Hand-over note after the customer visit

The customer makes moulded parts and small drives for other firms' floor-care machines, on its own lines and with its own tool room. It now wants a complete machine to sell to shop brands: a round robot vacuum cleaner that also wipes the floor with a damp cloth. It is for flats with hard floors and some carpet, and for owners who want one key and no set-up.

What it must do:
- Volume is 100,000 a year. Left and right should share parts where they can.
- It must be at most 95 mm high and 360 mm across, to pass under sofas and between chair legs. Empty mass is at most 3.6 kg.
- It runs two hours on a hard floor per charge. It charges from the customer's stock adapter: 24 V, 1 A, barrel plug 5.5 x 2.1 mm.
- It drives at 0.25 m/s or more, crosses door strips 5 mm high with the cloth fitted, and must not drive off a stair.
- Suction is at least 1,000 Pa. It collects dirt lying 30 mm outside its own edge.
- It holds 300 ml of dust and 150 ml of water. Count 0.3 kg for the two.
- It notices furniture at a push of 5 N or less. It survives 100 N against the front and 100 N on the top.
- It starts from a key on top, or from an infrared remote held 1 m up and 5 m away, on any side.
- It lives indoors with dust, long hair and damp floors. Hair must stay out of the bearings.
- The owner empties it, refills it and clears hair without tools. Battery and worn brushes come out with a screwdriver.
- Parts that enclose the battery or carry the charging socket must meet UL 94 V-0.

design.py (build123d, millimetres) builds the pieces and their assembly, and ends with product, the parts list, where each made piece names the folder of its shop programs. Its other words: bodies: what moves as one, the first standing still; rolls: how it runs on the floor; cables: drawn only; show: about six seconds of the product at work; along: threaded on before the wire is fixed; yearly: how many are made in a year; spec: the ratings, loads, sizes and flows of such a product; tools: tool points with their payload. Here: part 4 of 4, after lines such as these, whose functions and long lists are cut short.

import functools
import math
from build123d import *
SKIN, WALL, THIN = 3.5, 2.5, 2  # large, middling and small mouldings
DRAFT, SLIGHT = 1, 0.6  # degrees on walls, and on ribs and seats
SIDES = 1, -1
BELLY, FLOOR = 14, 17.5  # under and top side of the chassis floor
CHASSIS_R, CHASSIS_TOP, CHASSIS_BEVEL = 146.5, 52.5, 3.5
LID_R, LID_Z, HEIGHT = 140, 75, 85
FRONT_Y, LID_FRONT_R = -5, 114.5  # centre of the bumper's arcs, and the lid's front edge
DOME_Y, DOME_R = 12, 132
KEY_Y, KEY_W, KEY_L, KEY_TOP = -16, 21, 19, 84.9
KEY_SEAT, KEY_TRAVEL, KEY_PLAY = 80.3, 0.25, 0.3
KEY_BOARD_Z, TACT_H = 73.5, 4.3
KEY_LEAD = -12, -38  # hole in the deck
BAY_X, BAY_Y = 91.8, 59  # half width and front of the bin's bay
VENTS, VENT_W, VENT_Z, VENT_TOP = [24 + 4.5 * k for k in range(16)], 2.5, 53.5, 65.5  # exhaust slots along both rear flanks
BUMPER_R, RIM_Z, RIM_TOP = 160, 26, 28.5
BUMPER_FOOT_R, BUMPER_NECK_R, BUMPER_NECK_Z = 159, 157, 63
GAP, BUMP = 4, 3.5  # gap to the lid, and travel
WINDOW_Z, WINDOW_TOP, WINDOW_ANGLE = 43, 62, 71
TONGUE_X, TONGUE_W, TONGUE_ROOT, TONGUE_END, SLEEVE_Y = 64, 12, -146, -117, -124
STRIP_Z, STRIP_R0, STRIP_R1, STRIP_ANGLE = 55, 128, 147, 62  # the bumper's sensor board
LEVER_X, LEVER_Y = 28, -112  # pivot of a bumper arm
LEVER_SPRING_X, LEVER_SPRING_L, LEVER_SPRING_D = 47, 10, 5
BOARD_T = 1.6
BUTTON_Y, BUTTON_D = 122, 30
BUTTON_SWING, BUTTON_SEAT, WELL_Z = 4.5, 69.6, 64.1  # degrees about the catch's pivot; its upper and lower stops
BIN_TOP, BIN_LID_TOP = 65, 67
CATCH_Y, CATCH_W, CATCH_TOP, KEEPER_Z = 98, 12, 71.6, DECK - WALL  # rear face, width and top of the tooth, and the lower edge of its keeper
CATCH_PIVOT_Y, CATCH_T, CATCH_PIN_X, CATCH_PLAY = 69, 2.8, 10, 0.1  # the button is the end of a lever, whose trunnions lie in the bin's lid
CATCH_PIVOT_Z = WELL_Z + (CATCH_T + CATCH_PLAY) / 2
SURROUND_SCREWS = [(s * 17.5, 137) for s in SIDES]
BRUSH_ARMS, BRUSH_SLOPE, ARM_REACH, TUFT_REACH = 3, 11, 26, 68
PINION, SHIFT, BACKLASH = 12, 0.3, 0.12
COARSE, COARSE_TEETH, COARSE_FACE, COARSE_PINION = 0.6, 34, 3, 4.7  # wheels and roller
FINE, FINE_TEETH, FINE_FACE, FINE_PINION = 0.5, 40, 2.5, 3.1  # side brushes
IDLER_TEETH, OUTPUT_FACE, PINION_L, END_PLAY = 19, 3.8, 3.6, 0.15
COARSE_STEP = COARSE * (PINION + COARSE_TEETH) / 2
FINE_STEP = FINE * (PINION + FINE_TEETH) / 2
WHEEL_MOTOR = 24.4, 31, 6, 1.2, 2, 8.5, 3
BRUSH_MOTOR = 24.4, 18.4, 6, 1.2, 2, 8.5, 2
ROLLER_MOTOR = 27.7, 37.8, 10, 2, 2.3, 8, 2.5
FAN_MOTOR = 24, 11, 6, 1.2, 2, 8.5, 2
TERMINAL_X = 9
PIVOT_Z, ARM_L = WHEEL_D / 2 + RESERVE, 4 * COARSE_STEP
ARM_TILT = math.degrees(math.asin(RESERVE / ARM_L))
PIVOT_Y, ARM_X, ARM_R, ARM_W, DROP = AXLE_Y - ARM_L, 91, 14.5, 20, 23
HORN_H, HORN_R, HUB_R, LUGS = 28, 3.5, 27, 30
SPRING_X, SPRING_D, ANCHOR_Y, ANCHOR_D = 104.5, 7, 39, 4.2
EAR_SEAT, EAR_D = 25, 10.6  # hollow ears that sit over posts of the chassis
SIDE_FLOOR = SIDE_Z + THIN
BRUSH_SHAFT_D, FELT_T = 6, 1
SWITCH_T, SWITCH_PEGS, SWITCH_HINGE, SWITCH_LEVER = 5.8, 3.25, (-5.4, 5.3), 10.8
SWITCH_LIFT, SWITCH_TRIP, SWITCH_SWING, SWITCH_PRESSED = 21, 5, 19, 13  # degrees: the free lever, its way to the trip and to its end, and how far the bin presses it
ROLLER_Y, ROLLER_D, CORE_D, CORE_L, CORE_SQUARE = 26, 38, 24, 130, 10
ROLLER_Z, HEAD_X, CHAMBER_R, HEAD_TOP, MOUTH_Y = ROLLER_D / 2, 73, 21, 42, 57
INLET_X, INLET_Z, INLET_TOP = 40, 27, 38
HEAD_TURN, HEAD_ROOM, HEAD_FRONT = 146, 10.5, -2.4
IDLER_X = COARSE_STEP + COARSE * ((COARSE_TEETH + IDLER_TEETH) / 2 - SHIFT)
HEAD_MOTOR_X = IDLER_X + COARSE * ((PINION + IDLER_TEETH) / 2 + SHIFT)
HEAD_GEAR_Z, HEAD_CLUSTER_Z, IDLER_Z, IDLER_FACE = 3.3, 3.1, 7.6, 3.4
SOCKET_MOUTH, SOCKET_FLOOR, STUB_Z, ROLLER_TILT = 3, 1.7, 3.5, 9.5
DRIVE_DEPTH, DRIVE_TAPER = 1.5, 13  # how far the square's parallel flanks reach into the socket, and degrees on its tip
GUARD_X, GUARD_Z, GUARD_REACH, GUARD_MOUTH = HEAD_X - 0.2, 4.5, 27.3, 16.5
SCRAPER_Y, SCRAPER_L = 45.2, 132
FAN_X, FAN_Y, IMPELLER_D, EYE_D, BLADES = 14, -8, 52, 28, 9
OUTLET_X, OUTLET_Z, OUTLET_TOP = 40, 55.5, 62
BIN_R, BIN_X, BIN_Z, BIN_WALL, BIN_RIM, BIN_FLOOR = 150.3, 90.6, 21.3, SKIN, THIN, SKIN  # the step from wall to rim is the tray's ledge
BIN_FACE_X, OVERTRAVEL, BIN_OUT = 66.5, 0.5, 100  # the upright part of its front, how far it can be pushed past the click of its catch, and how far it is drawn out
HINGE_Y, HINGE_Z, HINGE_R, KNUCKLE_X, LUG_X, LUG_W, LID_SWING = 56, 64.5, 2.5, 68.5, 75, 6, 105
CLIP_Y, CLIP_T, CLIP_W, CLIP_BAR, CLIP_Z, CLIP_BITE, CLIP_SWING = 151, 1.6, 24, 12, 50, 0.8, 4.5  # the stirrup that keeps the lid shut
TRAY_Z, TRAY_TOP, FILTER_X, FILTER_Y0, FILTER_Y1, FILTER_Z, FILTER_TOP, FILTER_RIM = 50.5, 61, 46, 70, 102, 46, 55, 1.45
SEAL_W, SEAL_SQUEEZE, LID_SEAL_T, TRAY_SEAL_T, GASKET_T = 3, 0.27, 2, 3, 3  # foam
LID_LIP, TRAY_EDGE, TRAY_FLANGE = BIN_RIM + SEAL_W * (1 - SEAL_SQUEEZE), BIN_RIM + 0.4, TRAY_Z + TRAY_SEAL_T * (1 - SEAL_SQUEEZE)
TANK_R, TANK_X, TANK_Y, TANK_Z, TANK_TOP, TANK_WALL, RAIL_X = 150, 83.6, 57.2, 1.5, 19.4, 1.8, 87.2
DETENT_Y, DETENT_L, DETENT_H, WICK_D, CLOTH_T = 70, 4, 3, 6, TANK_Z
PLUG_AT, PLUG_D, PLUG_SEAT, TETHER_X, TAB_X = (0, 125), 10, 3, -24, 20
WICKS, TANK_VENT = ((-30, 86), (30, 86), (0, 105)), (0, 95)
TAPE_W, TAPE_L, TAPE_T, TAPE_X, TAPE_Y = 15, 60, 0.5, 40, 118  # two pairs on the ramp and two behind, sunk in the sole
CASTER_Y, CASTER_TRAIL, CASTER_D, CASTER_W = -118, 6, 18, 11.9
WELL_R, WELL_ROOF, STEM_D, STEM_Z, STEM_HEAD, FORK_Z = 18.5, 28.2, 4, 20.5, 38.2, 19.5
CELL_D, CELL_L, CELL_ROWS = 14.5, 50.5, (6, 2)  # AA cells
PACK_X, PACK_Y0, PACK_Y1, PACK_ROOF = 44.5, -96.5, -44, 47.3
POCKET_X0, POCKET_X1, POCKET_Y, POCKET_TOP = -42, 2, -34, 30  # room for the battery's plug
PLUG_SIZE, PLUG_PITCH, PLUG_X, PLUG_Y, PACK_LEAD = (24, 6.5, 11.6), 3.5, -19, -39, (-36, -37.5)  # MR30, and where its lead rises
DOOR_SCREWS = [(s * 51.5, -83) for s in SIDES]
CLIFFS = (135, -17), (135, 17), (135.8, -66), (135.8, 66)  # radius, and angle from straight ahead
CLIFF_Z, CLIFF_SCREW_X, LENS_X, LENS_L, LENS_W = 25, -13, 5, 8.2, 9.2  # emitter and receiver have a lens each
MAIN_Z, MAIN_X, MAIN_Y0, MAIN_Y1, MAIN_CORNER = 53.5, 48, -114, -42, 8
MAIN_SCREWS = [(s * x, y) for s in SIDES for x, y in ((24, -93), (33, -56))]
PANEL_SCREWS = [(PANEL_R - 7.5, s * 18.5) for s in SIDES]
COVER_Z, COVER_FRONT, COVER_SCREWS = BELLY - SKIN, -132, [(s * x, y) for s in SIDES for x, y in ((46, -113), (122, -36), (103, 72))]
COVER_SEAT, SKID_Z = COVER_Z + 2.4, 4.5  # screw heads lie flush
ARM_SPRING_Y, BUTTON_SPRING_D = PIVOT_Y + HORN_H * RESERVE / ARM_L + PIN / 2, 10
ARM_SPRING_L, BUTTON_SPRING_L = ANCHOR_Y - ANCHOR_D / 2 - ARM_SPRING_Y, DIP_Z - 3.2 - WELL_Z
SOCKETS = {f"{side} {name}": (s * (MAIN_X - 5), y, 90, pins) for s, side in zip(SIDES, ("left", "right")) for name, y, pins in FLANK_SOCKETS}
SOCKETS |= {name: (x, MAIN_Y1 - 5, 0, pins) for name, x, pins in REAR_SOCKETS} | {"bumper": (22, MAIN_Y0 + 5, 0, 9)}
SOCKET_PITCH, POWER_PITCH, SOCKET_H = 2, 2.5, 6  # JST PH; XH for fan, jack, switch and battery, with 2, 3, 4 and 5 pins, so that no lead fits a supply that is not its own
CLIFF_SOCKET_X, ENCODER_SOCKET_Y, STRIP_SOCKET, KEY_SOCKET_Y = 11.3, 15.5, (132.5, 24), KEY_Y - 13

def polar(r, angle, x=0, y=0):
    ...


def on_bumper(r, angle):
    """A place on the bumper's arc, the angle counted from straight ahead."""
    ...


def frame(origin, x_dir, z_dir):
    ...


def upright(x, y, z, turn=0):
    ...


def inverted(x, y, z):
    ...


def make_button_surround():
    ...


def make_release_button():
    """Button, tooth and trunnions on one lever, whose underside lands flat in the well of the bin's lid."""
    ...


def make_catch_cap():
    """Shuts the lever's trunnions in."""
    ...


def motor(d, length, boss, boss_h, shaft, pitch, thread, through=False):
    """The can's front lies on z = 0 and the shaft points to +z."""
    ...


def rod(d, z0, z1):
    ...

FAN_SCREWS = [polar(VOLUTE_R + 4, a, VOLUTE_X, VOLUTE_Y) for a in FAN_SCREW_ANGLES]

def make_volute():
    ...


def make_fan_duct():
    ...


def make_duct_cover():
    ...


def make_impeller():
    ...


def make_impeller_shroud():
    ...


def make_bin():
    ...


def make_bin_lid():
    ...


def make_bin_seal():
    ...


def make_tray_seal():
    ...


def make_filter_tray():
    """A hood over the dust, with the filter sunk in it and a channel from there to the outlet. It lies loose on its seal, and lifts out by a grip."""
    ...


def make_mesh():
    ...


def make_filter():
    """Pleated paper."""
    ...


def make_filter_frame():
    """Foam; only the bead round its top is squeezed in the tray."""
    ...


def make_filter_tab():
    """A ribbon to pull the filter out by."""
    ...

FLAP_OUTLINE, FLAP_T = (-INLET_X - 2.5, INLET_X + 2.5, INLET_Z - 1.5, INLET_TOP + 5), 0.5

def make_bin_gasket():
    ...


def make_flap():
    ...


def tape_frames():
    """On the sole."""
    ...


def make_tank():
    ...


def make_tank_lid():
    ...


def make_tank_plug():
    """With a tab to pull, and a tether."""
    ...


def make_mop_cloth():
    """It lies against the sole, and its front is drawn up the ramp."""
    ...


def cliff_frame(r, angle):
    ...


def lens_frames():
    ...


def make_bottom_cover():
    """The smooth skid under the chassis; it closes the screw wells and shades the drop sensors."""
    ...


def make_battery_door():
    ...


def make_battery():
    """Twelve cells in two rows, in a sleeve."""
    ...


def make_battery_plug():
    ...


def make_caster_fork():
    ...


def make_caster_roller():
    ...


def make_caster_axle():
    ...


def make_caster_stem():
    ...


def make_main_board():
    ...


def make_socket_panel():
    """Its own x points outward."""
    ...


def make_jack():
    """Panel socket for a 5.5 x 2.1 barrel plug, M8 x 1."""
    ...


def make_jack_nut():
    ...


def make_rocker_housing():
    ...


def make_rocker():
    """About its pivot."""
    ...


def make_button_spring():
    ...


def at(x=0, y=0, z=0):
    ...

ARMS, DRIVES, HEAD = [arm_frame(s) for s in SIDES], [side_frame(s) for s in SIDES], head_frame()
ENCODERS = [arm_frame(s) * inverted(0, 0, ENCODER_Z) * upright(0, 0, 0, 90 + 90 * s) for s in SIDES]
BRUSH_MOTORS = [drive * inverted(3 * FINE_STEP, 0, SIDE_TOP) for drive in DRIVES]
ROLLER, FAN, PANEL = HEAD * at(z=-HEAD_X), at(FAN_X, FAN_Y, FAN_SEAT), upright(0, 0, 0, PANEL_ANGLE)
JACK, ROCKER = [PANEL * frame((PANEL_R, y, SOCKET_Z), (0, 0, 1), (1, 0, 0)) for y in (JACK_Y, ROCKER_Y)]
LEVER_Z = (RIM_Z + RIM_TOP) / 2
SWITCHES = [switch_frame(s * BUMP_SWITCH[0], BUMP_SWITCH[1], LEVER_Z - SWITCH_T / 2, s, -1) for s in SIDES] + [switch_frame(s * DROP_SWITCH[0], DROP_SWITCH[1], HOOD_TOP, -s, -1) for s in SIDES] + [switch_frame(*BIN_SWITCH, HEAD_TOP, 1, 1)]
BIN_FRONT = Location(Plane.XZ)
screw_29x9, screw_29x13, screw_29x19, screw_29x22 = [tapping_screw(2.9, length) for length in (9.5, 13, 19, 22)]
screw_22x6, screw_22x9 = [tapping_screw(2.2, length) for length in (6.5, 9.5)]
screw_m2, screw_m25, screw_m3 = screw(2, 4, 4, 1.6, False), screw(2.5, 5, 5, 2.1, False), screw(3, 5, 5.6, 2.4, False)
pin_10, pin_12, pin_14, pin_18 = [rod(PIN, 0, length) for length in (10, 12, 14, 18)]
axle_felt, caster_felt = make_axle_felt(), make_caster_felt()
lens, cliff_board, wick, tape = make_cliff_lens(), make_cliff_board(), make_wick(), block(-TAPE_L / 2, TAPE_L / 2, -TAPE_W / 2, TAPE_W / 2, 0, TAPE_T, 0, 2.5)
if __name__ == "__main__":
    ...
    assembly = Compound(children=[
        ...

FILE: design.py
        at() * make_volute(),  # Volute-1
        FAN * motor(*FAN_MOTOR),  # Fan motor-1
        FAN * rod(FAN_MOTOR[4], 3 - FAN_MOTOR[1], 9.5),  # Fan rotor-1
        *[FAN * at(0, s * FAN_MOTOR[5], THIN) * screw_m2 for s in SIDES],  # Fan motor screw
        at(FAN_X, FAN_Y) * make_impeller(),  # Impeller-1
        at(FAN_X, FAN_Y) * make_impeller_shroud(),  # Impeller shroud-1
        at() * make_fan_duct(),  # Fan duct-1
        at() * make_duct_cover(),  # Duct cover-1
        at(*FAN_SCREWS[2], OUTLET_Z) * screw_29x9,  # Volute screw-1
        *[at(x, y, OUTLET_Z) * screw_29x19 for x, y in FAN_SCREWS[:2]],  # Fan screw
        at() * make_bin(),  # Bin-1
        at() * make_bin_lid(),  # Bin lid-1
        *[frame((s * (LUG_X + LUG_W), HINGE_Y, HINGE_Z), (0, 1, 0), (-s, 0, 0)) * pin_12 for s in SIDES],  # Hinge pin
        at(z=BIN_TOP - LID_SEAL_T) * make_bin_seal(),  # Bin seal-1
        at(z=TRAY_FLANGE - TRAY_SEAL_T) * make_tray_seal(),  # Tray seal-1
        at() * make_filter_tray(),  # Filter tray-1
        at(z=FILTER_Z - 0.3) * make_mesh(),  # Mesh-1
        at() * make_filter(),  # Filter-1
        at() * make_filter_frame(),  # Filter frame-1
        at() * make_filter_tab(),  # Filter tab-1
        at(0, BAY_Y) * BIN_FRONT * make_bin_gasket(),  # Bin gasket-1
        Location((0, BAY_Y + BIN_WALL + FLAP_T, BIN_TOP), (SLIGHT, 0, 0)) * at(z=-BIN_TOP) * BIN_FRONT * make_flap(),  # Flap-1
        at() * make_button_surround(),  # Button surround-1
        at() * make_release_button(),  # Release button-1
        at() * make_catch_cap(),  # Catch cap-1
        at(0, BUTTON_Y, WELL_Z) * make_button_spring(),  # Button spring-1
        *[inverted(x, y, BIN_TOP) * screw_22x6 for x, y in SURROUND_SCREWS],  # Surround screw
        at() * make_tank(),  # Tank-1
        at() * make_tank_lid(),  # Tank lid-1
        at(*PLUG_AT, TANK_TOP + TANK_WALL - PLUG_SEAT) * make_tank_plug(),  # Tank plug-1
        *[at(x, y, CLOTH_T) * wick for x, y in WICKS],  # Wick
        *[place * at(z=TAPE_T) * tape for place in tape_frames()],  # Hook tape
        *[place * tape for place in tape_frames()],  # Loop tape
        at() * make_mop_cloth(),  # Mop cloth-1
        at(0, CASTER_Y) * make_caster_fork(),  # Caster fork-1
        at(0, CASTER_Y) * make_caster_stem(),  # Caster stem-1
        frame((0, CASTER_Y - CASTER_TRAIL, CASTER_D / 2), (0, 1, 0), (1, 0, 0)) * make_caster_roller(),  # Caster roller-1
        *[frame((0, CASTER_Y - CASTER_TRAIL, CASTER_D / 2), (0, 1, 0), (1, 0, 0)) * at(z=z) * caster_felt for z in (CASTER_W / 2, -CASTER_W / 2 - FELT_T)],  # Caster felt
        frame((0, CASTER_Y - CASTER_TRAIL, CASTER_D / 2), (0, 1, 0), (1, 0, 0)) * make_caster_axle(),  # Caster axle-1
        at() * make_bottom_cover(),  # Bottom cover-1
        *[inverted(x, y, COVER_SEAT) * screw_29x9 for x, y in COVER_SCREWS],  # Cover screw
        at(0, (PACK_Y0 + PACK_Y1) / 2, FLOOR + CELL_D + 0.3) * make_battery(),  # Battery-1
        at(PLUG_X, PLUG_Y, FLOOR) * make_battery_plug(),  # Battery plug-1
        at() * make_battery_door(),  # Battery door-1
        *[inverted(x, y, FLOOR - THIN) * screw_29x9 for x, y in DOOR_SCREWS],  # Door screw
        *[place * lens for place in lens_frames()],  # Cliff lens
        *[cliff_frame(*c) * at(z=CLIFF_Z) * cliff_board for c in CLIFFS],  # Cliff board
        *[cliff_frame(*c) * at(CLIFF_SCREW_X, 0, CLIFF_Z + BOARD_T) * screw_22x6 for c in CLIFFS],  # Cliff screw
        at(z=MAIN_Z) * make_main_board(),  # Main board-1
        *[at(x, y, MAIN_Z + BOARD_T) * screw_22x6 for x, y in MAIN_SCREWS],  # Main board screw
        PANEL * make_socket_panel(),  # Socket panel-1
        *[PANEL * at(x, y, EAR_SEAT + THIN) * screw_29x9 for x, y in PANEL_SCREWS],  # Panel screw
        JACK * make_jack(),  # Charge jack-1
        JACK * inverted(0, 0, -THIN) * make_jack_nut(),  # Jack nut-1
        ROCKER * make_rocker_housing(),  # Power switch-1
        ROCKER * Location((0, 0, 0.75), (0, -11, 0)) * make_rocker(),  # Rocker-1
    ])


# ================================================================ product

BLACK, SATIN, GLOSS, GREY, WHITE = "#1c1c1d plastic", "#303032 plastic", "#0c0c0e plastic", "#4a4c50 plastic", "white plastic"
MADE = [
    ("PC-ABS V0", BLACK, "Chassis", "Bottom cover", "Battery door", "Socket panel"),
    ("PC-ABS", SATIN, "Top shell", "Lid", "Button surround", "Release button"),
    ("PC-ABS", "#262628 plastic", "Bumper"),
    ("PC-ABS", BLACK, "Bumper rim", "Roller housing", "Fan duct", "Duct cover", "Bin lid", "Catch cap", "Wheel hub"),
    ("PA6-GF30", GREY, "Left gear case", "Right gear case", "Left gear cover", "Right gear cover", "Brush gear case", "Brush gear cover", "Roller gear plate", "Roller gear cover"),
    ("PC-ABS", GREY, "Roller guard", "Roller core", "Filter tray", "Tank", "Tank lid"),
    ("PA6-GF30", BLACK, "Left wheel housing", "Right wheel housing", "Volute", "Impeller", "Impeller shroud"),
    ("PC", GLOSS, "Key", "Window", "Turret", "Turret cap", "Cliff lens"),  # dyed dark against daylight, but clear to infrared, and the key to its lamps
    ("PC", "clear", "Bin"),
    ("acetal (POM)", WHITE, "Wheel pinion", "Coarse cluster", "Axle gear", "Brush pinion", "Fine cluster", "Brush gear", "Roller pinion", "Idler", "Roller gear", "Sleeve", "Bumper arm", "Drive cap", "Idle cap"),
    ("acetal (POM)", BLACK, "Caster fork"),
    ("PA6", BLACK, "Caster roller", "Roller bush"),
    ("TPU", "#f08a14 plastic", "Side brush"),
    ("TPE", "black rubber", "Tyre", "Scraper", "Roller blade"),
    ("silicone", "grey rubber", "Tank plug"),
    ("rubber EPDM", "black rubber", "Flap"),
    ("foam", "black foam", "Bin gasket", "Bin seal", "Tray seal"),
    ("felt", "white felt", "Felt washer", "Axle felt", "Caster felt", "Wick"),
    ("fabric", "light blue fabric", "Mop cloth"),
    ("cold-heading steel C10C", "steel", "Axle", "Caster stem", "Caster axle"),
    ("spring steel", "steel", "Suspension spring", "Bumper spring", "Button spring"),
    ("FR4", "green plastic", "Main board", "Bumper board", "Cliff board", "Encoder board", "Key board"),
]
STANDARD = [
    ("TAPPING 2.9x9.5", "Shell screw", "Cover screw", "Door screw", "Lid screw", "Wheel housing screw", "Roller housing screw", "Volute screw", "Panel screw"),
    ("TAPPING 2.9x13", "Sleeve screw"),
    ("TAPPING 2.9x19", "Fan screw"),
    ("TAPPING 2.9x22", "Brush drive screw"),
    ("TAPPING 2.2x6.5", "Main board screw", "Key board screw", "Surround screw", "Cliff screw"),
    ("TAPPING 2.2x9.5", "Bumper board screw", "Rim screw", "Gear case screw", "Side brush screw", "Roller gearbox screw"),
    ("ISO7045 M2x4", "Brush motor screw", "Fan motor screw"),  # all motor screws come with a locking patch
    ("ISO7045 M2.5x5", "Roller motor screw"),
    ("ISO7045 M3x5", "Wheel motor screw"),
    ("ISO2338 2x10", "Stub pin"),
    ("ISO2338 2x12", "Brush gear pin", "Roller gear pin"),
    ("ISO2338 2x14", "Third gear pin"),
    ("ISO2338 2x18", "Wheel gear pin", "Spring pin"),
    ("JACK 5.5x2.1", "Charge jack"),
    ("ISO4035 M8x1", "Jack nut"),
]
NAMES = "left", "right"
UP, DOWN, FORWARD, BACK, LEFT, RIGHT = [0, 0, 1], [0, 0, -1], [0, -1, 0], [0, 1, 0], [1, 0, 0], [-1, 0, 0]


def bought(name, material, finish, grams, **more):
    return {"bought": name, "material": material, "finish": finish, "grams": grams, **more}


def bought_motor(part, name, size, grams, rotor_grams):
    threads = [{"male": False, "d": size[6], "pitch": {2: 0.4, 2.5: 0.45, 3: 0.5}[size[6]], "from": [0, s * size[5], 0], "to": [0, s * size[5], -4]} for s in SIDES]
    return {f"{part} motor": bought(name, "steel", "zinc steel", grams, threads=threads), f"{part} rotor": bought(name, "steel", "steel", rotor_grams)}


def copies(name, count, group=0):
    """The copies of a piece that belong to one module."""
    return [f"{name}-{group * count + k + 1}" for k in range(count)]


def point(place, x=0, y=0, z=0):
    return [round(v, 3) for v in (place * at(x, y, z)).position]


def way(place, x=0, y=0, z=1):
    return [round(v, 4) for v in (place * at(x, y, z)).position - place.position]


def hinge(name, on, place, x=0, y=0, z=0, **more):
    return {"name": name, "type": "hinge", "on": on, "moves": name, "at": point(place, x, y, z), "axis": way(place), **more}


def slide(name, on, where, axis, travel, **more):
    return {"name": name, "type": "slide", "on": on, "moves": name, "at": list(where), "axis": axis, "range": [0, travel], **more}


def mesh(follows, drive, teeth, driver_teeth, gear, driver):
    return {"follows": follows, "drive": drive, "ratio": -driver_teeth / teeth, "between": [gear, driver]}


def put(names, source=UP, travel=30):
    return {"put": [names] if isinstance(names, str) else names, "from": source, "travel": travel}


def group(name, first, *steps):
    return {"group": name, "steps": [{"put": [first] if isinstance(first, str) else first}, *steps]}


def lever(name, k, pressed=0):
    return hinge(name, "frame", SWITCHES[k] * inverted(*SWITCH_HINGE, SWITCH_T / 2), range=[-pressed, SWITCH_SWING - pressed])


def wheel_module(n):
    side, arm, s = NAMES[n], ARMS[n], SIDES[n]
    one = lambda name: f"{name}-{n + 1}"
    case, cover, housing = [f"{side.title()} {name}-1" for name in ("gear case", "gear cover", "wheel housing")]
    clusters, pins, bushes, screws = copies("Coarse cluster", 3, n), copies("Wheel gear pin", 2, n) + [one("Third gear pin")], copies("Axle bush", 2, n), copies("Gear case screw", 3, n)
    train = [f"{side} wheel rotor", *(f"{side} wheel gear {k + 1}" for k in range(3)), f"{side} wheel"]
    gears = [one("Wheel pinion"), *clusters, one("Axle gear")]
    out, inward, swing = way(arm), way(arm, z=-1), [round(angle - ARM_TILT, 2) for angle in (0, DROP)]
    return {
        "bodies": {
            f"{side} arm": [case, cover, one("Axle felt"), one("Wheel motor"), one("Encoder board"), one("Spring pin"), *pins, *bushes, *screws, *copies("Wheel motor screw", 2, n)],
            train[0]: [one("Wheel rotor"), one("Wheel pinion"), one("Magnet ring")],
            **{name: [gear] for name, gear in zip(train[1:], clusters)},
            train[4]: [one("Axle"), one("Axle gear"), one("Wheel hub"), one("Tyre")],
            f"{side} drop lever": [f"Switch lever-{n + 3}"],
        },
        "joins": [[pin, case, "press"] for pin in (*pins, one("Spring pin"), bushes[0])] + [
            [bushes[1], cover, "press"], [one("Encoder board"), one("Wheel motor"), "solder"], [one("Wheel pinion"), one("Wheel rotor"), "press"], [one("Magnet ring"), one("Wheel rotor"), "press"],
            [one("Axle felt"), cover, "glue"], [one("Axle gear"), one("Axle"), "press"], [one("Wheel hub"), one("Axle"), "press"], [one("Tyre"), one("Wheel hub"), "press"]],
        "joints": [{**hinge(f"{side} arm", "frame", arm, z=ARM_W / 2), "axis": RIGHT, "range": swing, "lifted": True}, lever(f"{side} drop lever", n + 2)]
        + [hinge(name, f"{side} arm", arm, k * COARSE_STEP, 0, ARM_W / 2) for k, name in enumerate(train)],
        "stops": [{"joint": f"{side} arm", "at": angle, "between": [piece, housing]} for angle, piece in zip(swing, (case, cover))],
        "couples": [mesh(train[k], train[k + 1], PINION, COARSE_TEETH, gears[k], gears[k + 1]) for k in (3, 2, 1, 0)],
        "followers": [{"joint": f"{side} drop lever", "between": [f"Switch lever-{n + 3}", case], "toward": -1}],
        "springs": [{"copy": one("Suspension spring"), "from": [f"{side} arm", [s * SPRING_X, ARM_SPRING_Y, PIVOT_Z + HORN_H]], "to": ["frame", [s * SPRING_X, ARM_SPRING_Y + ARM_SPRING_L, PIVOT_Z + HORN_H]]}],
        "drives": [{"joint": train[4], "by": [one("Wheel motor"), one("Wheel rotor")], "rated": 0.1, "peak": 0.35, "speed": 530, "brake": False}],
        "order": [
            group(f"{side} gear cover", cover, put(bushes[1], inward)),
            group(f"{side} axle", one("Axle"), put(one("Axle gear"), out)),
            group(f"{side} wheel", one("Wheel hub"), put(one("Tyre"), out)),
            group(f"{side} arm", case, put([bushes[0], *pins, one("Spring pin")], out), put([one("Wheel motor"), one("Wheel rotor")], inward, 20), put(copies("Wheel motor screw", 2, n), out),
                  *(put(gear, out) for gear in gears[:4]), put(f"@{side} axle", out), put(f"@{side} gear cover", out), put(screws, out), put(one("Axle felt"), out), put(f"@{side} wheel", out),
                  put(one("Encoder board"), inward), put(one("Magnet ring"), inward)),
            put(f"@{side} arm", UP, 70), put(housing, UP, 60), put(copies("Wheel housing screw", 2, n)), put([f"Microswitch-{n + 3}", f"Switch lever-{n + 3}"]), put(one("Suspension spring")),
        ],
    }


def side_drive(n):
    side, drive = NAMES[n], DRIVES[n]
    one = lambda name: f"{name}-{n + 1}"
    pins, tufts, clusters = copies("Brush gear pin", 3, n), copies("Tuft", BRUSH_ARMS, n), copies("Fine cluster", 2, n)
    train = [f"{side} brush", f"{side} brush gear 2", f"{side} brush gear 1", f"{side} brush rotor"]
    gears = [one("Brush gear"), *clusters, one("Brush pinion")]
    return {
        "bodies": {train[0]: [gears[0], one("Side brush"), one("Side brush screw"), *tufts], train[1]: [gears[1]], train[2]: [gears[2]], train[3]: [one("Brush rotor"), gears[3]]},
        "joins": [[pins[0], one("Brush gear cover"), "press"], [gears[3], one("Brush rotor"), "press"], [one("Felt washer"), one("Brush gear case"), "glue"]]
        + [[pin, one("Brush gear case"), "press"] for pin in pins[1:]] + [[one("Side brush"), tuft, "overmould"] for tuft in tufts],
        "joints": [hinge(name, "frame", drive, k * FINE_STEP, 0, SIDE_FLOOR + 3) for k, name in enumerate(train)],
        "couples": [mesh(train[k + 1], train[k], PINION, FINE_TEETH, gears[k + 1], gears[k]) for k in range(3)],
        "drives": [{"joint": train[0], "by": [one("Brush motor"), one("Brush rotor")], "rated": 0.025, "peak": 0.1, "speed": 960, "brake": False}],
        "order": [
            group(f"{side} brush motor", one("Brush gear cover"), put([one("Brush motor"), one("Brush rotor")]), put(copies("Brush motor screw", 2, n), DOWN), put(gears[3], DOWN), put(pins[0], DOWN)),
            group(f"{side} brush drive", one("Brush gear case"), put(pins[1:]), *(put(gear) for gear in gears[:3]), put(f"@{side} brush motor"), put(one("Felt washer"), DOWN)),
            put(f"@{side} brush drive", UP, 60), put(copies("Brush drive screw", 3, n)),
        ],
    }

def bumper_arm_set(n):
    side, s = NAMES[n], SIDES[n]
    arm, spring, swing = f"Bumper arm-{n + 1}", f"Bumper spring-{n + 1}", math.degrees(math.asin(BUMP / (TONGUE_X - LEVER_X)))
    return {
        "bodies": {f"{side} bumper arm": [arm], f"{side} bump lever": [f"Switch lever-{n + 1}"]},
        "joints": [hinge(f"{side} bumper arm", "frame", frame((s * LEVER_X, LEVER_Y, LEVER_Z), (s, 0, 0), (0, 0, s)), range=[0, round(swing + 0.05, 1)]), lever(f"{side} bump lever", n)],
        "followers": [{"joint": f"{side} bumper arm", "between": [arm, "Bumper rim-1"], "toward": -1}, {"joint": f"{side} bump lever", "between": [f"Switch lever-{n + 1}", arm], "toward": -1}],
        "springs": [{"copy": spring, "from": [f"{side} bumper arm", [s * LEVER_SPRING_X, LEVER_Y + 3, LEVER_Z]], "to": ["frame", [s * LEVER_SPRING_X, LEVER_Y + 3 + LEVER_SPRING_L, LEVER_Z]]}],
        "order": [put([f"Microswitch-{n + 1}", f"Switch lever-{n + 1}"]), group(f"{side} bumper arm", arm, put(spring, BACK)), put(f"@{side} bumper arm", UP, 50)],
    }


def roller_head():
    train, places = ["roller", "roller gear", "roller idler", "roller rotor"], (0, COARSE_STEP, IDLER_X, HEAD_MOTOR_X)
    strips, pins = copies("Roller blade", 2) + copies("Bristle strip", 2), copies("Roller gear pin", 2)
    return {
        "bodies": {train[0]: ["Roller core-1", "Drive cap-1", "Idle cap-1", "Roller gear-1", *strips], train[1]: ["Coarse cluster-7"], train[2]: ["Idler-1"], train[3]: ["Roller rotor-1", "Roller pinion-1"]},
        "joins": [[name, "Roller core-1", "press"] for name in ("Drive cap-1", "Idle cap-1")] + [[pin, "Roller gear plate-1", "press"] for pin in pins]
        + [["Stub pin-1", "Roller gear cover-1", "press"], ["Roller pinion-1", "Roller rotor-1", "press"], ["Scraper-1", "Roller guard-1", "press"], ["Roller guard-1", "Roller housing-1", "snap"]],
        "joints": [hinge(name, "frame", HEAD, x, 0, IDLER_Z) for name, x in zip(train, places)],
        "couples": [mesh(train[1], train[0], PINION, COARSE_TEETH, "Coarse cluster-7", "Roller gear-1"), mesh(train[2], train[1], IDLER_TEETH, COARSE_TEETH, "Idler-1", "Coarse cluster-7"),
                    mesh(train[3], train[2], PINION, IDLER_TEETH, "Roller pinion-1", "Idler-1")],
        "drives": [{"joint": "roller", "by": ["Roller motor-1", "Roller rotor-1"], "rated": 0.05, "peak": 0.1, "speed": 6000, "brake": False}],
        "order": [
            group("roller gear cover", "Roller gear cover-1", put("Stub pin-1", LEFT)),
            group("roller gearbox", "Roller gear plate-1", put(pins, RIGHT), put(["Roller motor-1", "Roller rotor-1"], LEFT), put(copies("Roller motor screw", 2), RIGHT),
                  *(put(gear, RIGHT) for gear in ("Roller gear-1", "Coarse cluster-7", "Idler-1", "Roller pinion-1")), put("@roller gear cover", RIGHT), put("Roller gearbox screw-3", LEFT)),
            group("roller head", "Roller housing-1", put("@roller gearbox", RIGHT, 60), put(copies("Roller gearbox screw", 2), LEFT, 170), put(["Microswitch-5", "Switch lever-5"])),
            put("@roller head", UP, 70), put(copies("Roller housing screw", 3)),
        ],
    }


def fan():
    return {
        "bodies": {"fan": ["Fan rotor-1", "Impeller-1", "Impeller shroud-1"]},
        "joins": [["Impeller-1", "Fan rotor-1", "press"], ["Impeller shroud-1", "Impeller-1", "weld"], ["Duct cover-1", "Fan duct-1", "weld"]],
        "joints": [hinge("fan", "frame", FAN * inverted(0, 0, 0))],
        "drives": [{"joint": "fan", "by": ["Fan motor-1", "Fan rotor-1"], "rated": 0.005, "peak": 0.007, "speed": 102000, "brake": False}],
        "order": [
            group("impeller", "Impeller-1", put("Impeller shroud-1")), group("duct", "Fan duct-1", put("Duct cover-1")),
            group("fan", "Volute-1", put(["Fan motor-1", "Fan rotor-1"], DOWN), put(copies("Fan motor screw", 2)), put("@impeller"), put("@duct"), put("Volute screw-1")),
            put("@fan", UP, 60), put(copies("Fan screw", 2)),
        ],
    }


def base():
    lenses, caster = copies("Cliff lens", 8), at(0, CASTER_Y, CASTER_D / 2)
    return {
        "bodies": {"frame": ["Chassis-1"], "caster": ["Caster fork-1", "Caster stem-1", "Caster axle-1"], "caster roller": ["Caster roller-1", *copies("Caster felt", 2)], "power switch": ["Rocker-1"]},
        "joins": [["Caster stem-1", "Caster fork-1", "press"], ["Caster axle-1", "Caster fork-1", "press"], *[[washer, "Caster roller-1", "glue"] for washer in copies("Caster felt", 2)], ["Power switch-1", "Socket panel-1", "snap"]],
        "joints": [hinge("caster", "frame", caster, z=WELL_ROOF - CASTER_D / 2), hinge("caster roller", "caster", caster * frame((0, -CASTER_TRAIL, 0), BACK, LEFT)),
                   hinge("power switch", "frame", ROCKER * frame((0, 0, 0.75), LEFT, BACK), range=[0, 22], holds_by=["Rocker-1", "Power switch-1"])],
        "order": [
            {"put": ["Chassis-1"]}, put(lenses), put(copies("Cliff board", 4)), put(copies("Cliff screw", 4)),
            group("caster roller", "Caster roller-1", put("Caster felt-1", LEFT), put("Caster felt-2", RIGHT)),
            group("caster", "Caster fork-1", put("@caster roller", DOWN), put("Caster axle-1", LEFT)), put("@caster", DOWN), put("Caster stem-1"),
            group("socket panel", "Socket panel-1", put("Charge jack-1", way(JACK)), put("Jack nut-1", way(JACK, z=-1)), put(["Power switch-1", "Rocker-1"], way(ROCKER))),
            put("@socket panel", UP, 60), put(copies("Panel screw", 2)),
        ],
    }


def covers():
    key_at, rim_screws, board_screws = (0, KEY_Y, KEY_SEAT), copies("Rim screw", 4), copies("Bumper board screw", 4)
    return {
        "bodies": {"bumper": ["Bumper-1", "Window-1", "Turret-1", "Turret cap-1", "Bumper board-1", "Bumper rim-1", *rim_screws, *board_screws], "key": ["Key-1"], "tact button": ["Tact button-1"]},
        "joins": [["Window-1", "Bumper-1", "snap"], ["Turret cap-1", "Turret-1", "weld"], ["Tact switch-1", "Key board-1", "solder"]],
        "joints": [slide("bumper", "frame", (0, SLEEVE_Y, LEVER_Z), BACK, BUMP),  # a knock on one side also swings it about the far sleeve
                   slide("key", "frame", key_at, DOWN, KEY_TRAVEL, range=[-KEY_PLAY, KEY_TRAVEL], holds_by="hand"),  # it lies on the switch, whose dome lifts it again
                   slide("tact button", "frame", key_at, DOWN, KEY_TRAVEL)],
        "stops": [{"joint": "bumper", "at": end, "between": ["Bumper rim-1", "Sleeve-1"]} for end in (0, BUMP)] + [{"joint": "key", "at": -KEY_PLAY, "between": ["Key-1", "Lid-1"]}, {"joint": "key", "at": KEY_TRAVEL, "between": ["Key-1", "Tact button-1"]}],
        "followers": [{"joint": "tact button", "between": ["Tact button-1", "Key-1"], "toward": -1}],
        "order": [
            put("Bumper rim-1", UP, 60), put(copies("Sleeve", 4)), put(copies("Sleeve screw", 4)), put("Main board-1"), put(copies("Main board screw", 4)),
            group("key board", "Key board-1", put(["Tact switch-1", "Tact button-1"])), group("lid", "Lid-1", put("Key-1", DOWN)),
            group("top", "Top shell-1", put("@key board"), put(copies("Key board screw", 2)), put("@lid"), put(copies("Lid screw", 4), DOWN, 12)),
            put("@top", UP, 70), put(copies("Shell screw", 6), DOWN, 55),
            group("turret", "Turret-1", put("Turret cap-1")),
            group("bumper", "Bumper-1", put("Window-1", FORWARD, 110), put("@turret", DOWN, 60), put("Bumper board-1", DOWN, 40), put(board_screws, DOWN)),
            put("@bumper", UP, 70), put(rim_screws, DOWN),
        ],
    }


def underside():
    brushes = [group(f"{side} brush", copies("Tuft", BRUSH_ARMS, n), {"put": [f"Side brush-{n + 1}"], "in_place": "poured"}) for n, side in enumerate(NAMES)]
    tilt, (out, down) = {"at": [SOCKET_MOUTH - DRIVE_DEPTH / 2 - HEAD_X, ROLLER_Y, ROLLER_Z], "axis": BACK, "angle": ROLLER_TILT}, polar(SOCKET_MOUTH + SOCKET_FLOOR + 0.5, ROLLER_TILT)
    return {
        "order": [
            put("Bottom cover-1", DOWN), put(copies("Cover screw", 6), DOWN), put("Battery-1", DOWN), put("Battery plug-1", DOWN), put("Battery door-1", DOWN), put(copies("Door screw", 2), DOWN),
            group("roller", "Roller core-1", put(copies("Roller blade", 2) + copies("Bristle strip", 2), LEFT, CORE_L + 5), put("Drive cap-1", RIGHT), put("Idle cap-1", LEFT), put("Roller bush-1", LEFT)),
            {"put": ["@roller"], "turn": tilt, "path": [[round(out, 2), 0, -round(down, 2)], [0, 0, -50]]}, group("guard", "Roller guard-1", put("Scraper-1")), put("@guard", DOWN, 40),
            *brushes, put("@left brush", DOWN), put("@right brush", DOWN), put(copies("Side brush screw", 2), DOWN),
        ],
    }


def bin_and_tank():
    screws, pins, hooks, loops, wicks = copies("Surround screw", 2), copies("Hinge pin", 2), copies("Hook tape", 4), copies("Loop tape", 4), copies("Wick", 3)
    return {
        "bodies": {"bin": ["Bin-1", "Tray seal-1", "Filter tray-1", "Mesh-1", "Filter-1", "Filter frame-1", "Filter tab-1", "Bin gasket-1", "Flap-1"],
                   "bin lid": ["Bin lid-1", "Bin seal-1", "Catch cap-1", "Button surround-1", "Button spring-1", *screws, *pins], "release": ["Release button-1"], "bin lever": ["Switch lever-5"]},
        "joins": [["Bin gasket-1", "Bin-1", "glue"], ["Flap-1", "Bin-1", "glue"], ["Filter frame-1", "Filter tray-1", "press"],
                  ["Tray seal-1", "Filter tray-1", "glue"], ["Filter tray-1", "Bin-1", "rests"], ["Bin seal-1", "Bin lid-1", "glue"], ["Catch cap-1", "Bin lid-1", "weld"],
                  ["Tank lid-1", "Tank-1", "weld"], ["Tank plug-1", "Tank lid-1", "press"],
                  ["Tank-1", "Chassis-1", "rests"]]  # over two upright detents, where the bin holds it down; with the bin out it is lifted and slid out
        + [[pin, "Bin lid-1", "press"] for pin in pins] + [[wick, "Tank-1", "press"] for wick in wicks] + [[hook, "Tank-1", "glue"] for hook in hooks] + [[loop, "Mop cloth-1", "sew"] for loop in loops],
        "joints": [slide("bin", "frame", (0, CATCH_Y, BIN_Z), BACK, BIN_OUT, range=[-OVERTRAVEL, BIN_OUT], comes_out=True, after={"release": BUTTON_SWING}, holds_by=["Release button-1", "Top shell-1"]),
                   hinge("bin lid", "bin", frame((0, HINGE_Y, HINGE_Z), BACK, LEFT), range=[0, LID_SWING], after={"release": BUTTON_SWING, "bin": BIN_OUT, "lid clip": CLIP_SWING}, holds_by=["Bin lid-1", "Bin-1"]),
                   hinge("release", "bin lid", frame((0, CATCH_PIVOT_Y, CATCH_PIVOT_Z), BACK, RIGHT), range=[0, BUTTON_SWING]), lever("bin lever", 4, SWITCH_PRESSED)],
        "stops": [{"joint": "release", "at": 0, "between": ["Release button-1", "Button surround-1"]}, {"joint": "release", "at": BUTTON_SWING, "between": ["Release button-1", "Bin lid-1"]},
                  {"joint": "bin", "at": -OVERTRAVEL, "between": ["Bin-1", "Chassis-1"]}] + [{"joint": "bin lid", "at": end, "between": ["Bin lid-1", "Bin-1"]} for end in (0, LID_SWING)],
        "followers": [{"joint": "bin lever", "between": ["Switch lever-5", "Bin-1"], "toward": -1}],
        "springs": [{"copy": "Button spring-1", "from": ["bin lid", [0, BUTTON_Y, WELL_Z]], "to": ["release", [0, BUTTON_Y, WELL_Z + BUTTON_SPRING_L]]}],
        "limbs": [{"name": "flap", "of": "Flap-1", "box": [[FLAP_OUTLINE[0] - 1, FLAP_OUTLINE[2] - 1, -1], [FLAP_OUTLINE[1] + 1, INLET_TOP + 1.5, 1.5]], "at": [0, BAY_Y + BIN_WALL + 0.75, INLET_TOP + 1.5], "axis": LEFT, "range": [0, 45]},
                  {"name": "lid clip", "of": "Bin lid-1", "box": [[-CLIP_W, CLIP_Y - 0.5, BIN_Z], [CLIP_W, CLIP_Y + 6, BIN_TOP - 0.1]], "at": [0, CLIP_Y + CLIP_T / 2, BIN_TOP], "axis": LEFT, "range": [0, CLIP_SWING]}],
        "order": [
            group("tank", "Tank-1", put("Tank lid-1"), put("Tank plug-1"), put(wicks, DOWN), put(hooks + loops, DOWN), put("Mop cloth-1", DOWN)), {"put": ["@tank"], "path": [[0, 0, DETENT_H + 0.1], [0, 110, 0]]},
            group("bin lid", "Bin lid-1", put("Button spring-1"), put("Release button-1"), put("Catch cap-1"), put("Button surround-1"), put(screws, DOWN), put("Bin seal-1", DOWN)),
            group("filter", "Filter tray-1", put("Tray seal-1", DOWN), put("Mesh-1"), put(["Filter-1", "Filter frame-1", "Filter tab-1"])),
            group("bin", "Bin-1", put("Bin gasket-1", FORWARD), {"put": ["Flap-1"], "path": [[0, 10, 0], [0, 0, 50]]}, put("@filter"), put("@bin lid"), put(pins[0], LEFT), put(pins[1], RIGHT)),
            put("@bin", BACK, 110),
        ],
    }


def lead(d, colour, start, route, socket, pin=0, pitch=SOCKET_PITCH):
    """From a terminal, over points of the frame, down into a socket of the main board; pin counts pitches from its middle."""
    x, y, turn, pins = SOCKETS[socket]
    route = [Vector(p) + Vector(pin, pin, 0) * d * 0.75 for p in route]
    places = [Vector(start[1]), *route, Vector(*polar(pin * pitch, turn, x, y), MAIN_Z + BOARD_T + SOCKET_H)]
    ways = [((b - a).normalized() + (c - b).normalized()).normalized() for a, b, c in zip(places, places[1:], places[2:])]
    through = [["frame", [round(v, 2) for v in place], [round(v, 3) for v in heading]] for place, heading in zip(places[1:], [*ways, DOWN])]
    return {"d": d, "finish": f"{colour} plastic", "through": [start, *through]}


def pair(d, place, spots, heading, route, socket, pitch=SOCKET_PITCH):
    """A red and a black wire from two terminals."""
    return [lead(d, colour, ["frame", point(place, *xyz), way(place, *heading)], route, socket, pin, pitch) for colour, xyz, pin in zip(("red", "black"), spots, (-0.5, 0.5))]


def ribbon(body, place, heading, route, socket, pitch=SOCKET_PITCH):
    """One core for each pin, from a socket of a small board, whose pin 1 lies toward -x of the place, to the same pin on the main board."""
    pins = [k - (SOCKETS[socket][3] - 1) / 2 for k in range(SOCKETS[socket][3])]
    return [lead(0.9, "grey", [body, point(place, pin * pitch), way(place, *heading)], route, socket, pin) for pin in pins]


def motor_tags(size):
    return [(s * TERMINAL_X, 0, -size[1] - 3.5) for s in SIDES]


SWITCH_TAGS = [(x, -5, SWITCH_T / 2) for x in (-5.08, 0)]


def flank_cables(n):
    side, s = NAMES[n], SIDES[n]
    via = lambda *points: [(s * x, y, z) for x, y, z in points]
    cliff = lambda k: cliff_frame(*CLIFFS[k]) * upright(CLIFF_SOCKET_X, 0, CLIFF_Z + BOARD_T + SOCKET_H, 90)
    return [
        *ribbon(f"{side} arm", ENCODERS[n] * upright(0, ENCODER_SOCKET_Y + 4.5, BOARD_T + 2.4, 180), FORWARD, via((60, -41, 59.5), (67, -35, 57), (64, -27, 57), (56, -30, 61), (51, -40, 66), (47, -48, 67)), f"{side} wheel"),  # with a loop for the arm's swing
        *pair(1, SWITCHES[n + 2], SWITCH_TAGS, (0, -1, 0), via((92, -11, 55), (81, -20, 57), (68, -44, 62), (52, -59, 66)), f"{side} drop"),
        *pair(1, BRUSH_MOTORS[n], motor_tags(BRUSH_MOTOR), (0, 0, -1), via((50, -70, 66.5)), f"{side} brush"),
        *ribbon("frame", cliff(3 - n), UP, via((112, -72, 46), (88, -85, 50), (64, -89, 61), (50, -83, 66)), f"{side} side cliff"),
        *pair(1, SWITCHES[n], SWITCH_TAGS, (0, -1, 0), via((55, -89, 36), (55, -90, 58), (49.5, -89.5, 66)), f"{side} bump"),
        *ribbon("frame", cliff(1 - n), UP, via((52, -118, 45), (54, -104, 56), (50, -99, 66)), f"{side} front cliff"),
    ]


def battery_cables():
    """Plus, minus and thermistor: from the pack to its plug, and from there, with slack to draw the plug out, to the main board; plus and minus go on in two wires each."""
    pack, half = (PACK_Y0 + PACK_Y1 + CELL_L) / 2 + 0.3, PLUG_SIZE[0] / 2
    route = (*PACK_LEAD, POCKET_TOP + 1), (-40, -34, 40), (-50, -32, 46), (-46, -30, 56), (-30, -36, 61), (-23, -42, 66)
    for pole, (d, colour, pins) in enumerate(((1.6, "red", (1, 2)), (1.6, "black", (-1, 0)), (1, "white", (-2,))), -1):
        z = FLOOR + PLUG_SIZE[2] / 2 - pole * PLUG_PITCH
        yield {"d": d, "finish": f"{colour} plastic", "through": [["frame", [PLUG_X + half + 5, round(pack, 2), z], BACK], ["frame", [PLUG_X + half, PLUG_Y, z], RIGHT]]}
        yield from (lead(min(d, 1.3), colour, ["frame", [PLUG_X - half, PLUG_Y, z], RIGHT], route, "battery", pin, POWER_PITCH) for pin in pins)


def middle_cables():
    to_board = (100, 55, 51), (86, 46, 57), (74, 20, 59), (64, -14, 62), (44, -35, 66)
    strip = upright(*on_bumper(*STRIP_SOCKET), STRIP_Z + BOARD_T, STRIP_SOCKET[1])
    return [
        *pair(1.3, HEAD * at(HEAD_MOTOR_X), motor_tags(ROLLER_MOTOR), (*polar(1, HEAD_TURN - 90), 0), ((-33, -14, 57), (-35, -28, 63), (-33, -41, 66)), "roller"),
        *battery_cables(),
        *ribbon("frame", at(KEY_LEAD[0], KEY_SOCKET_Y - 2.5, KEY_BOARD_Z + BOARD_T + 1.5), FORWARD, ((KEY_LEAD[0], KEY_LEAD[1] + 1, 71), (-10, -30, 66), (-12, -14, 63), (-21, 2, 63), (-29, -2, 64), (-24, -18, 64), (-17, -35, 64), (-11, -43, 66)), "key", 1),  # with slack to lift the top off
        *pair(1.3, FAN, motor_tags(FAN_MOTOR), (0, -1, 0), ((-2, -22, 30), (-13, -32, 38), (-17, -37, 52), (-8, -39, 64)), "fan", POWER_PITCH),
        *pair(1, SWITCHES[4], SWITCH_TAGS, (0, -1, 0), ((57, 24, 49), (55, -2, 59), (36, -30, 63), (15, -42, 66)), "bin"),
        *[lead(1.3, "red", ["frame", point(ROCKER, 5 * (pin > 0), 0, -16.5), way(ROCKER, z=-1)], (*to_board[:-1], (40, -33, 64), (25, -42, 66)), "switch", pin, POWER_PITCH) for pin in (-1.5, -0.5, 0.5, 1.5)],
        *pair(1.3, JACK, ((-2, 0, -13), (2, 0, -13)), (0, 0, -1), (*to_board, (36, -43, 66)), "jack", 2 * POWER_PITCH),  # on the outer pins
        *ribbon("bumper", strip * upright(0, 4.5, 2.4, 180), FORWARD, ((45, -116, 58), (34, -122, 50), (12, -126, 47), (-8, -125, 49), (-8, -119, 58), (6, -111, 62), (18, -106, 66)), "bumper"),  # with slack to lift the bumper off
    ]


MODULES = [base(), wheel_module(0), wheel_module(1), side_drive(0), side_drive(1), roller_head(), fan(), bumper_arm_set(0), bumper_arm_set(1), bin_and_tank(), covers(), underside()]
SWITCH_NAME, TACT_NAME = f"lever detector microswitch 12.8 x 5.8, trips at {SWITCH_TRIP} of {SWITCH_SWING} degrees, 0.1 A", "tact switch 6 x 6, 4.3 high, for surface mounting, 1.6 N"
ROCKER_NAME, TAPE_NAME = "snap-in rocker switch 15 x 10.5, 1-pole, 6 A", "hook and loop tape 15 x 60, hook side self-adhesive"
FILTER_NAME = "pleated air filter 93 x 33 x 9 in a foam frame, with pull tab"

product = {
    "name": "Round robot vacuum with mop",
    "yearly": 100000,
    "pieces": {
        **{name: {"folder": name.lower().replace(" ", "_"), "material": material, "finish": finish} for material, finish, *names in MADE for name in names},
        **{name: {"bought": standard} for standard, *names in STANDARD for name in names},
        **bought_motor("Wheel", "brushed DC motor 370, 12 V, 6800 rpm, 1.1 A stalled, knurled shaft at both ends", WHEEL_MOTOR, 50, 1.1),
        **bought_motor("Brush", "brushed DC motor 310, 12 V, 7000 rpm, 0.4 A stalled, knurled shaft", BRUSH_MOTOR, 27, 0.5),
        **bought_motor("Roller", "brushed DC motor 385, 12 V, 9500 rpm, 4.3 A stalled, knurled shaft", ROLLER_MOTOR, 74, 1.5),
        **bought_motor("Fan", "brushless motor 2411 with built-in driver, 14.4 V, 17000 rpm, 12 W, knurled shaft", FAN_MOTOR, 22, 0.4),
        "Microswitch": bought(SWITCH_NAME, "pbt", BLACK, 0.5),
        "Switch lever": bought(SWITCH_NAME, "stainless steel 301", "stainless steel", 0.1),
        "Tact switch": bought(TACT_NAME, "pa6", BLACK, 0.25),
        "Tact button": bought(TACT_NAME, "pom", GREY, 0.025),
        "Power switch": bought(ROCKER_NAME, "pa66", BLACK, 1.4),
        "Rocker": bought(ROCKER_NAME, "pa66", BLACK, 0.5),
        "Axle bush": bought("sintered bronze bush 5 x 9 x 5", "sintered bronze", "bronze", 1.45),
        "Hinge pin": bought("hinge pin 2 x 12, knurled at one end", "stainless steel 304", "stainless steel", 0.3),
        "Magnet ring": bought("encoder magnet ring 10 x 2 x 3, 8 poles", "plastic-bonded ferrite", "dark grey plastic", 0.8),
        "Battery": bought("nickel-metal hydride pack 14.4 V 2.6 Ah, twelve AA cells, with thermistor and thermal fuse", "cells in a PVC sleeve", "green plastic", 348),
        "Battery plug": bought("wire-to-wire plug and socket MR30, 3 poles, 15 A", "pa66", BLACK, 1.8),
        "Tuft": bought("nylon bristle tuft 3 x 50", "nylon bristles", "#141414 plastic", 0.3),
        "Bristle strip": bought("nylon strip brush 130 x 13, T back", "nylon bristles", WHITE, 2.5),
        "Filter": bought(FILTER_NAME, "paper", "white paper", 3),
        "Filter frame": bought(FILTER_NAME, "foam", "grey foam", 0.7),
        "Filter tab": bought(FILTER_NAME, "nylon fabric", "white fabric", 0.1),
        "Mesh": bought("nylon mesh 91 x 31", "nylon fabric", "grey fabric", 0.5),
        "Hook tape": bought(TAPE_NAME, "nylon fabric", "black fabric", 0.3),
        "Loop tape": bought(TAPE_NAME, "nylon fabric", "black fabric", 0.3),
    },
    "bodies": {name: members for module in MODULES for name, members in module.get("bodies", {}).items()},
    **{key: [entry for module in MODULES for entry in module.get(key, [])] for key in ("joins", "joints", "stops", "couples", "followers", "springs", "limbs", "drives", "order")},
    # Battery rail, 14.4 V, 5 A: pack, plug, fuse and rocker switch; the switch cuts all drives. It feeds five DRV8870 bridges, which limit their motors (wheels 0.49 A each,
    # side brushes 0.25 A each, roller 1.5 A), and the fan's transistor (0.83 A), each by the socket of its name: 3.8 A at most. The controller reads the shunts of brushes and roller.
    # The two side drives and their leads are alike; the right one's socket has its poles crossed on the board, so that the brushes turn against each other.
    # Logic rail, 3.3 V, 0.3 A, from pack or jack through the regulator, which shuts off at 11.4 V: controller, encoders (in the wheel leads), pulsed drop sensors, bumper board and key board.
    # Charge rail, 24 V, 1 A, from the jack through a fuse, a step-down stage and its shunt to the pack, at 0.8 A. Bump, drop and bin switches pull inputs of the controller to ground.
    "cables": [*flank_cables(0), *flank_cables(1), *middle_cables()],
    "tools": [{"on": "Tank-1", "at": [*TANK_VENT, TANK_TOP / 2], "payload_kg": 0.3}],
    "rolls": {"along": FORWARD, "wheels": [["left wheel", "Tyre-1"], ["right wheel", "Tyre-2"], ["caster roller", "Caster roller-1"]]},
    "show": [
        {"move": {"key": KEY_TRAVEL}, "seconds": 0.3},
        {"move": {"key": 0, "roll": 260, "left brush": -900, "right brush": 900, "roller": -2160, "fan": 7200}, "seconds": 2.6, "steady": True},
        {"move": {"bumper": BUMP}, "seconds": 0.3},
        {"move": {"bumper": 0, "roll": 100, "left brush": -1440, "right brush": 1440, "roller": -3600, "fan": 12000}, "seconds": 1.6, "steady": True},
        {"move": {"release": BUTTON_SWING}, "seconds": 0.3},
        {"move": {"bin": 70}, "seconds": 0.9},
    ],
    "spec": {
        "size": [2 * BUMPER_R, None, HEIGHT], "grams": 3200, "volts": 14.4, "watts": 18, "run_hours": 2,  # on a hard floor; on carpet it takes 25 W, for an hour and a half
        "loads": [{"on": "Bumper-1", "newtons": 100, "way": BACK, "at": [0, FRONT_Y - BUMPER_FOOT_R, WINDOW_Z - 8]}, {"on": "Lid-1", "newtons": 100, "way": DOWN, "at": [0, DOME_Y, HEIGHT]}],
        "flows": [  # from the floor to the filter, and from the filter through the fan to the vents; from the tank to a wick
            {"of": "air", "in": [0, SCRAPER_Y - 4, GUARD_Z + 1], "out": [0, FILTER_Y1, FILTER_Z - 6], "open": {"flap": 45}, "bore": 2},
            {"of": "air", "in": [0, FILTER_Y1, OUTLET_Z + 3], "out": [CHASSIS_R - 2, VENTS[2], (VENT_Z + VENT_TOP) / 2], "bore": 2},
            {"of": "water", "in": [*PLUG_AT, TANK_TOP / 2], "out": [WICKS[2][0] + WICK_D / 2 + 0.8, WICKS[2][1], TANK_Z + TANK_WALL + 0.8], "bore": 1},
        ],
    },
}
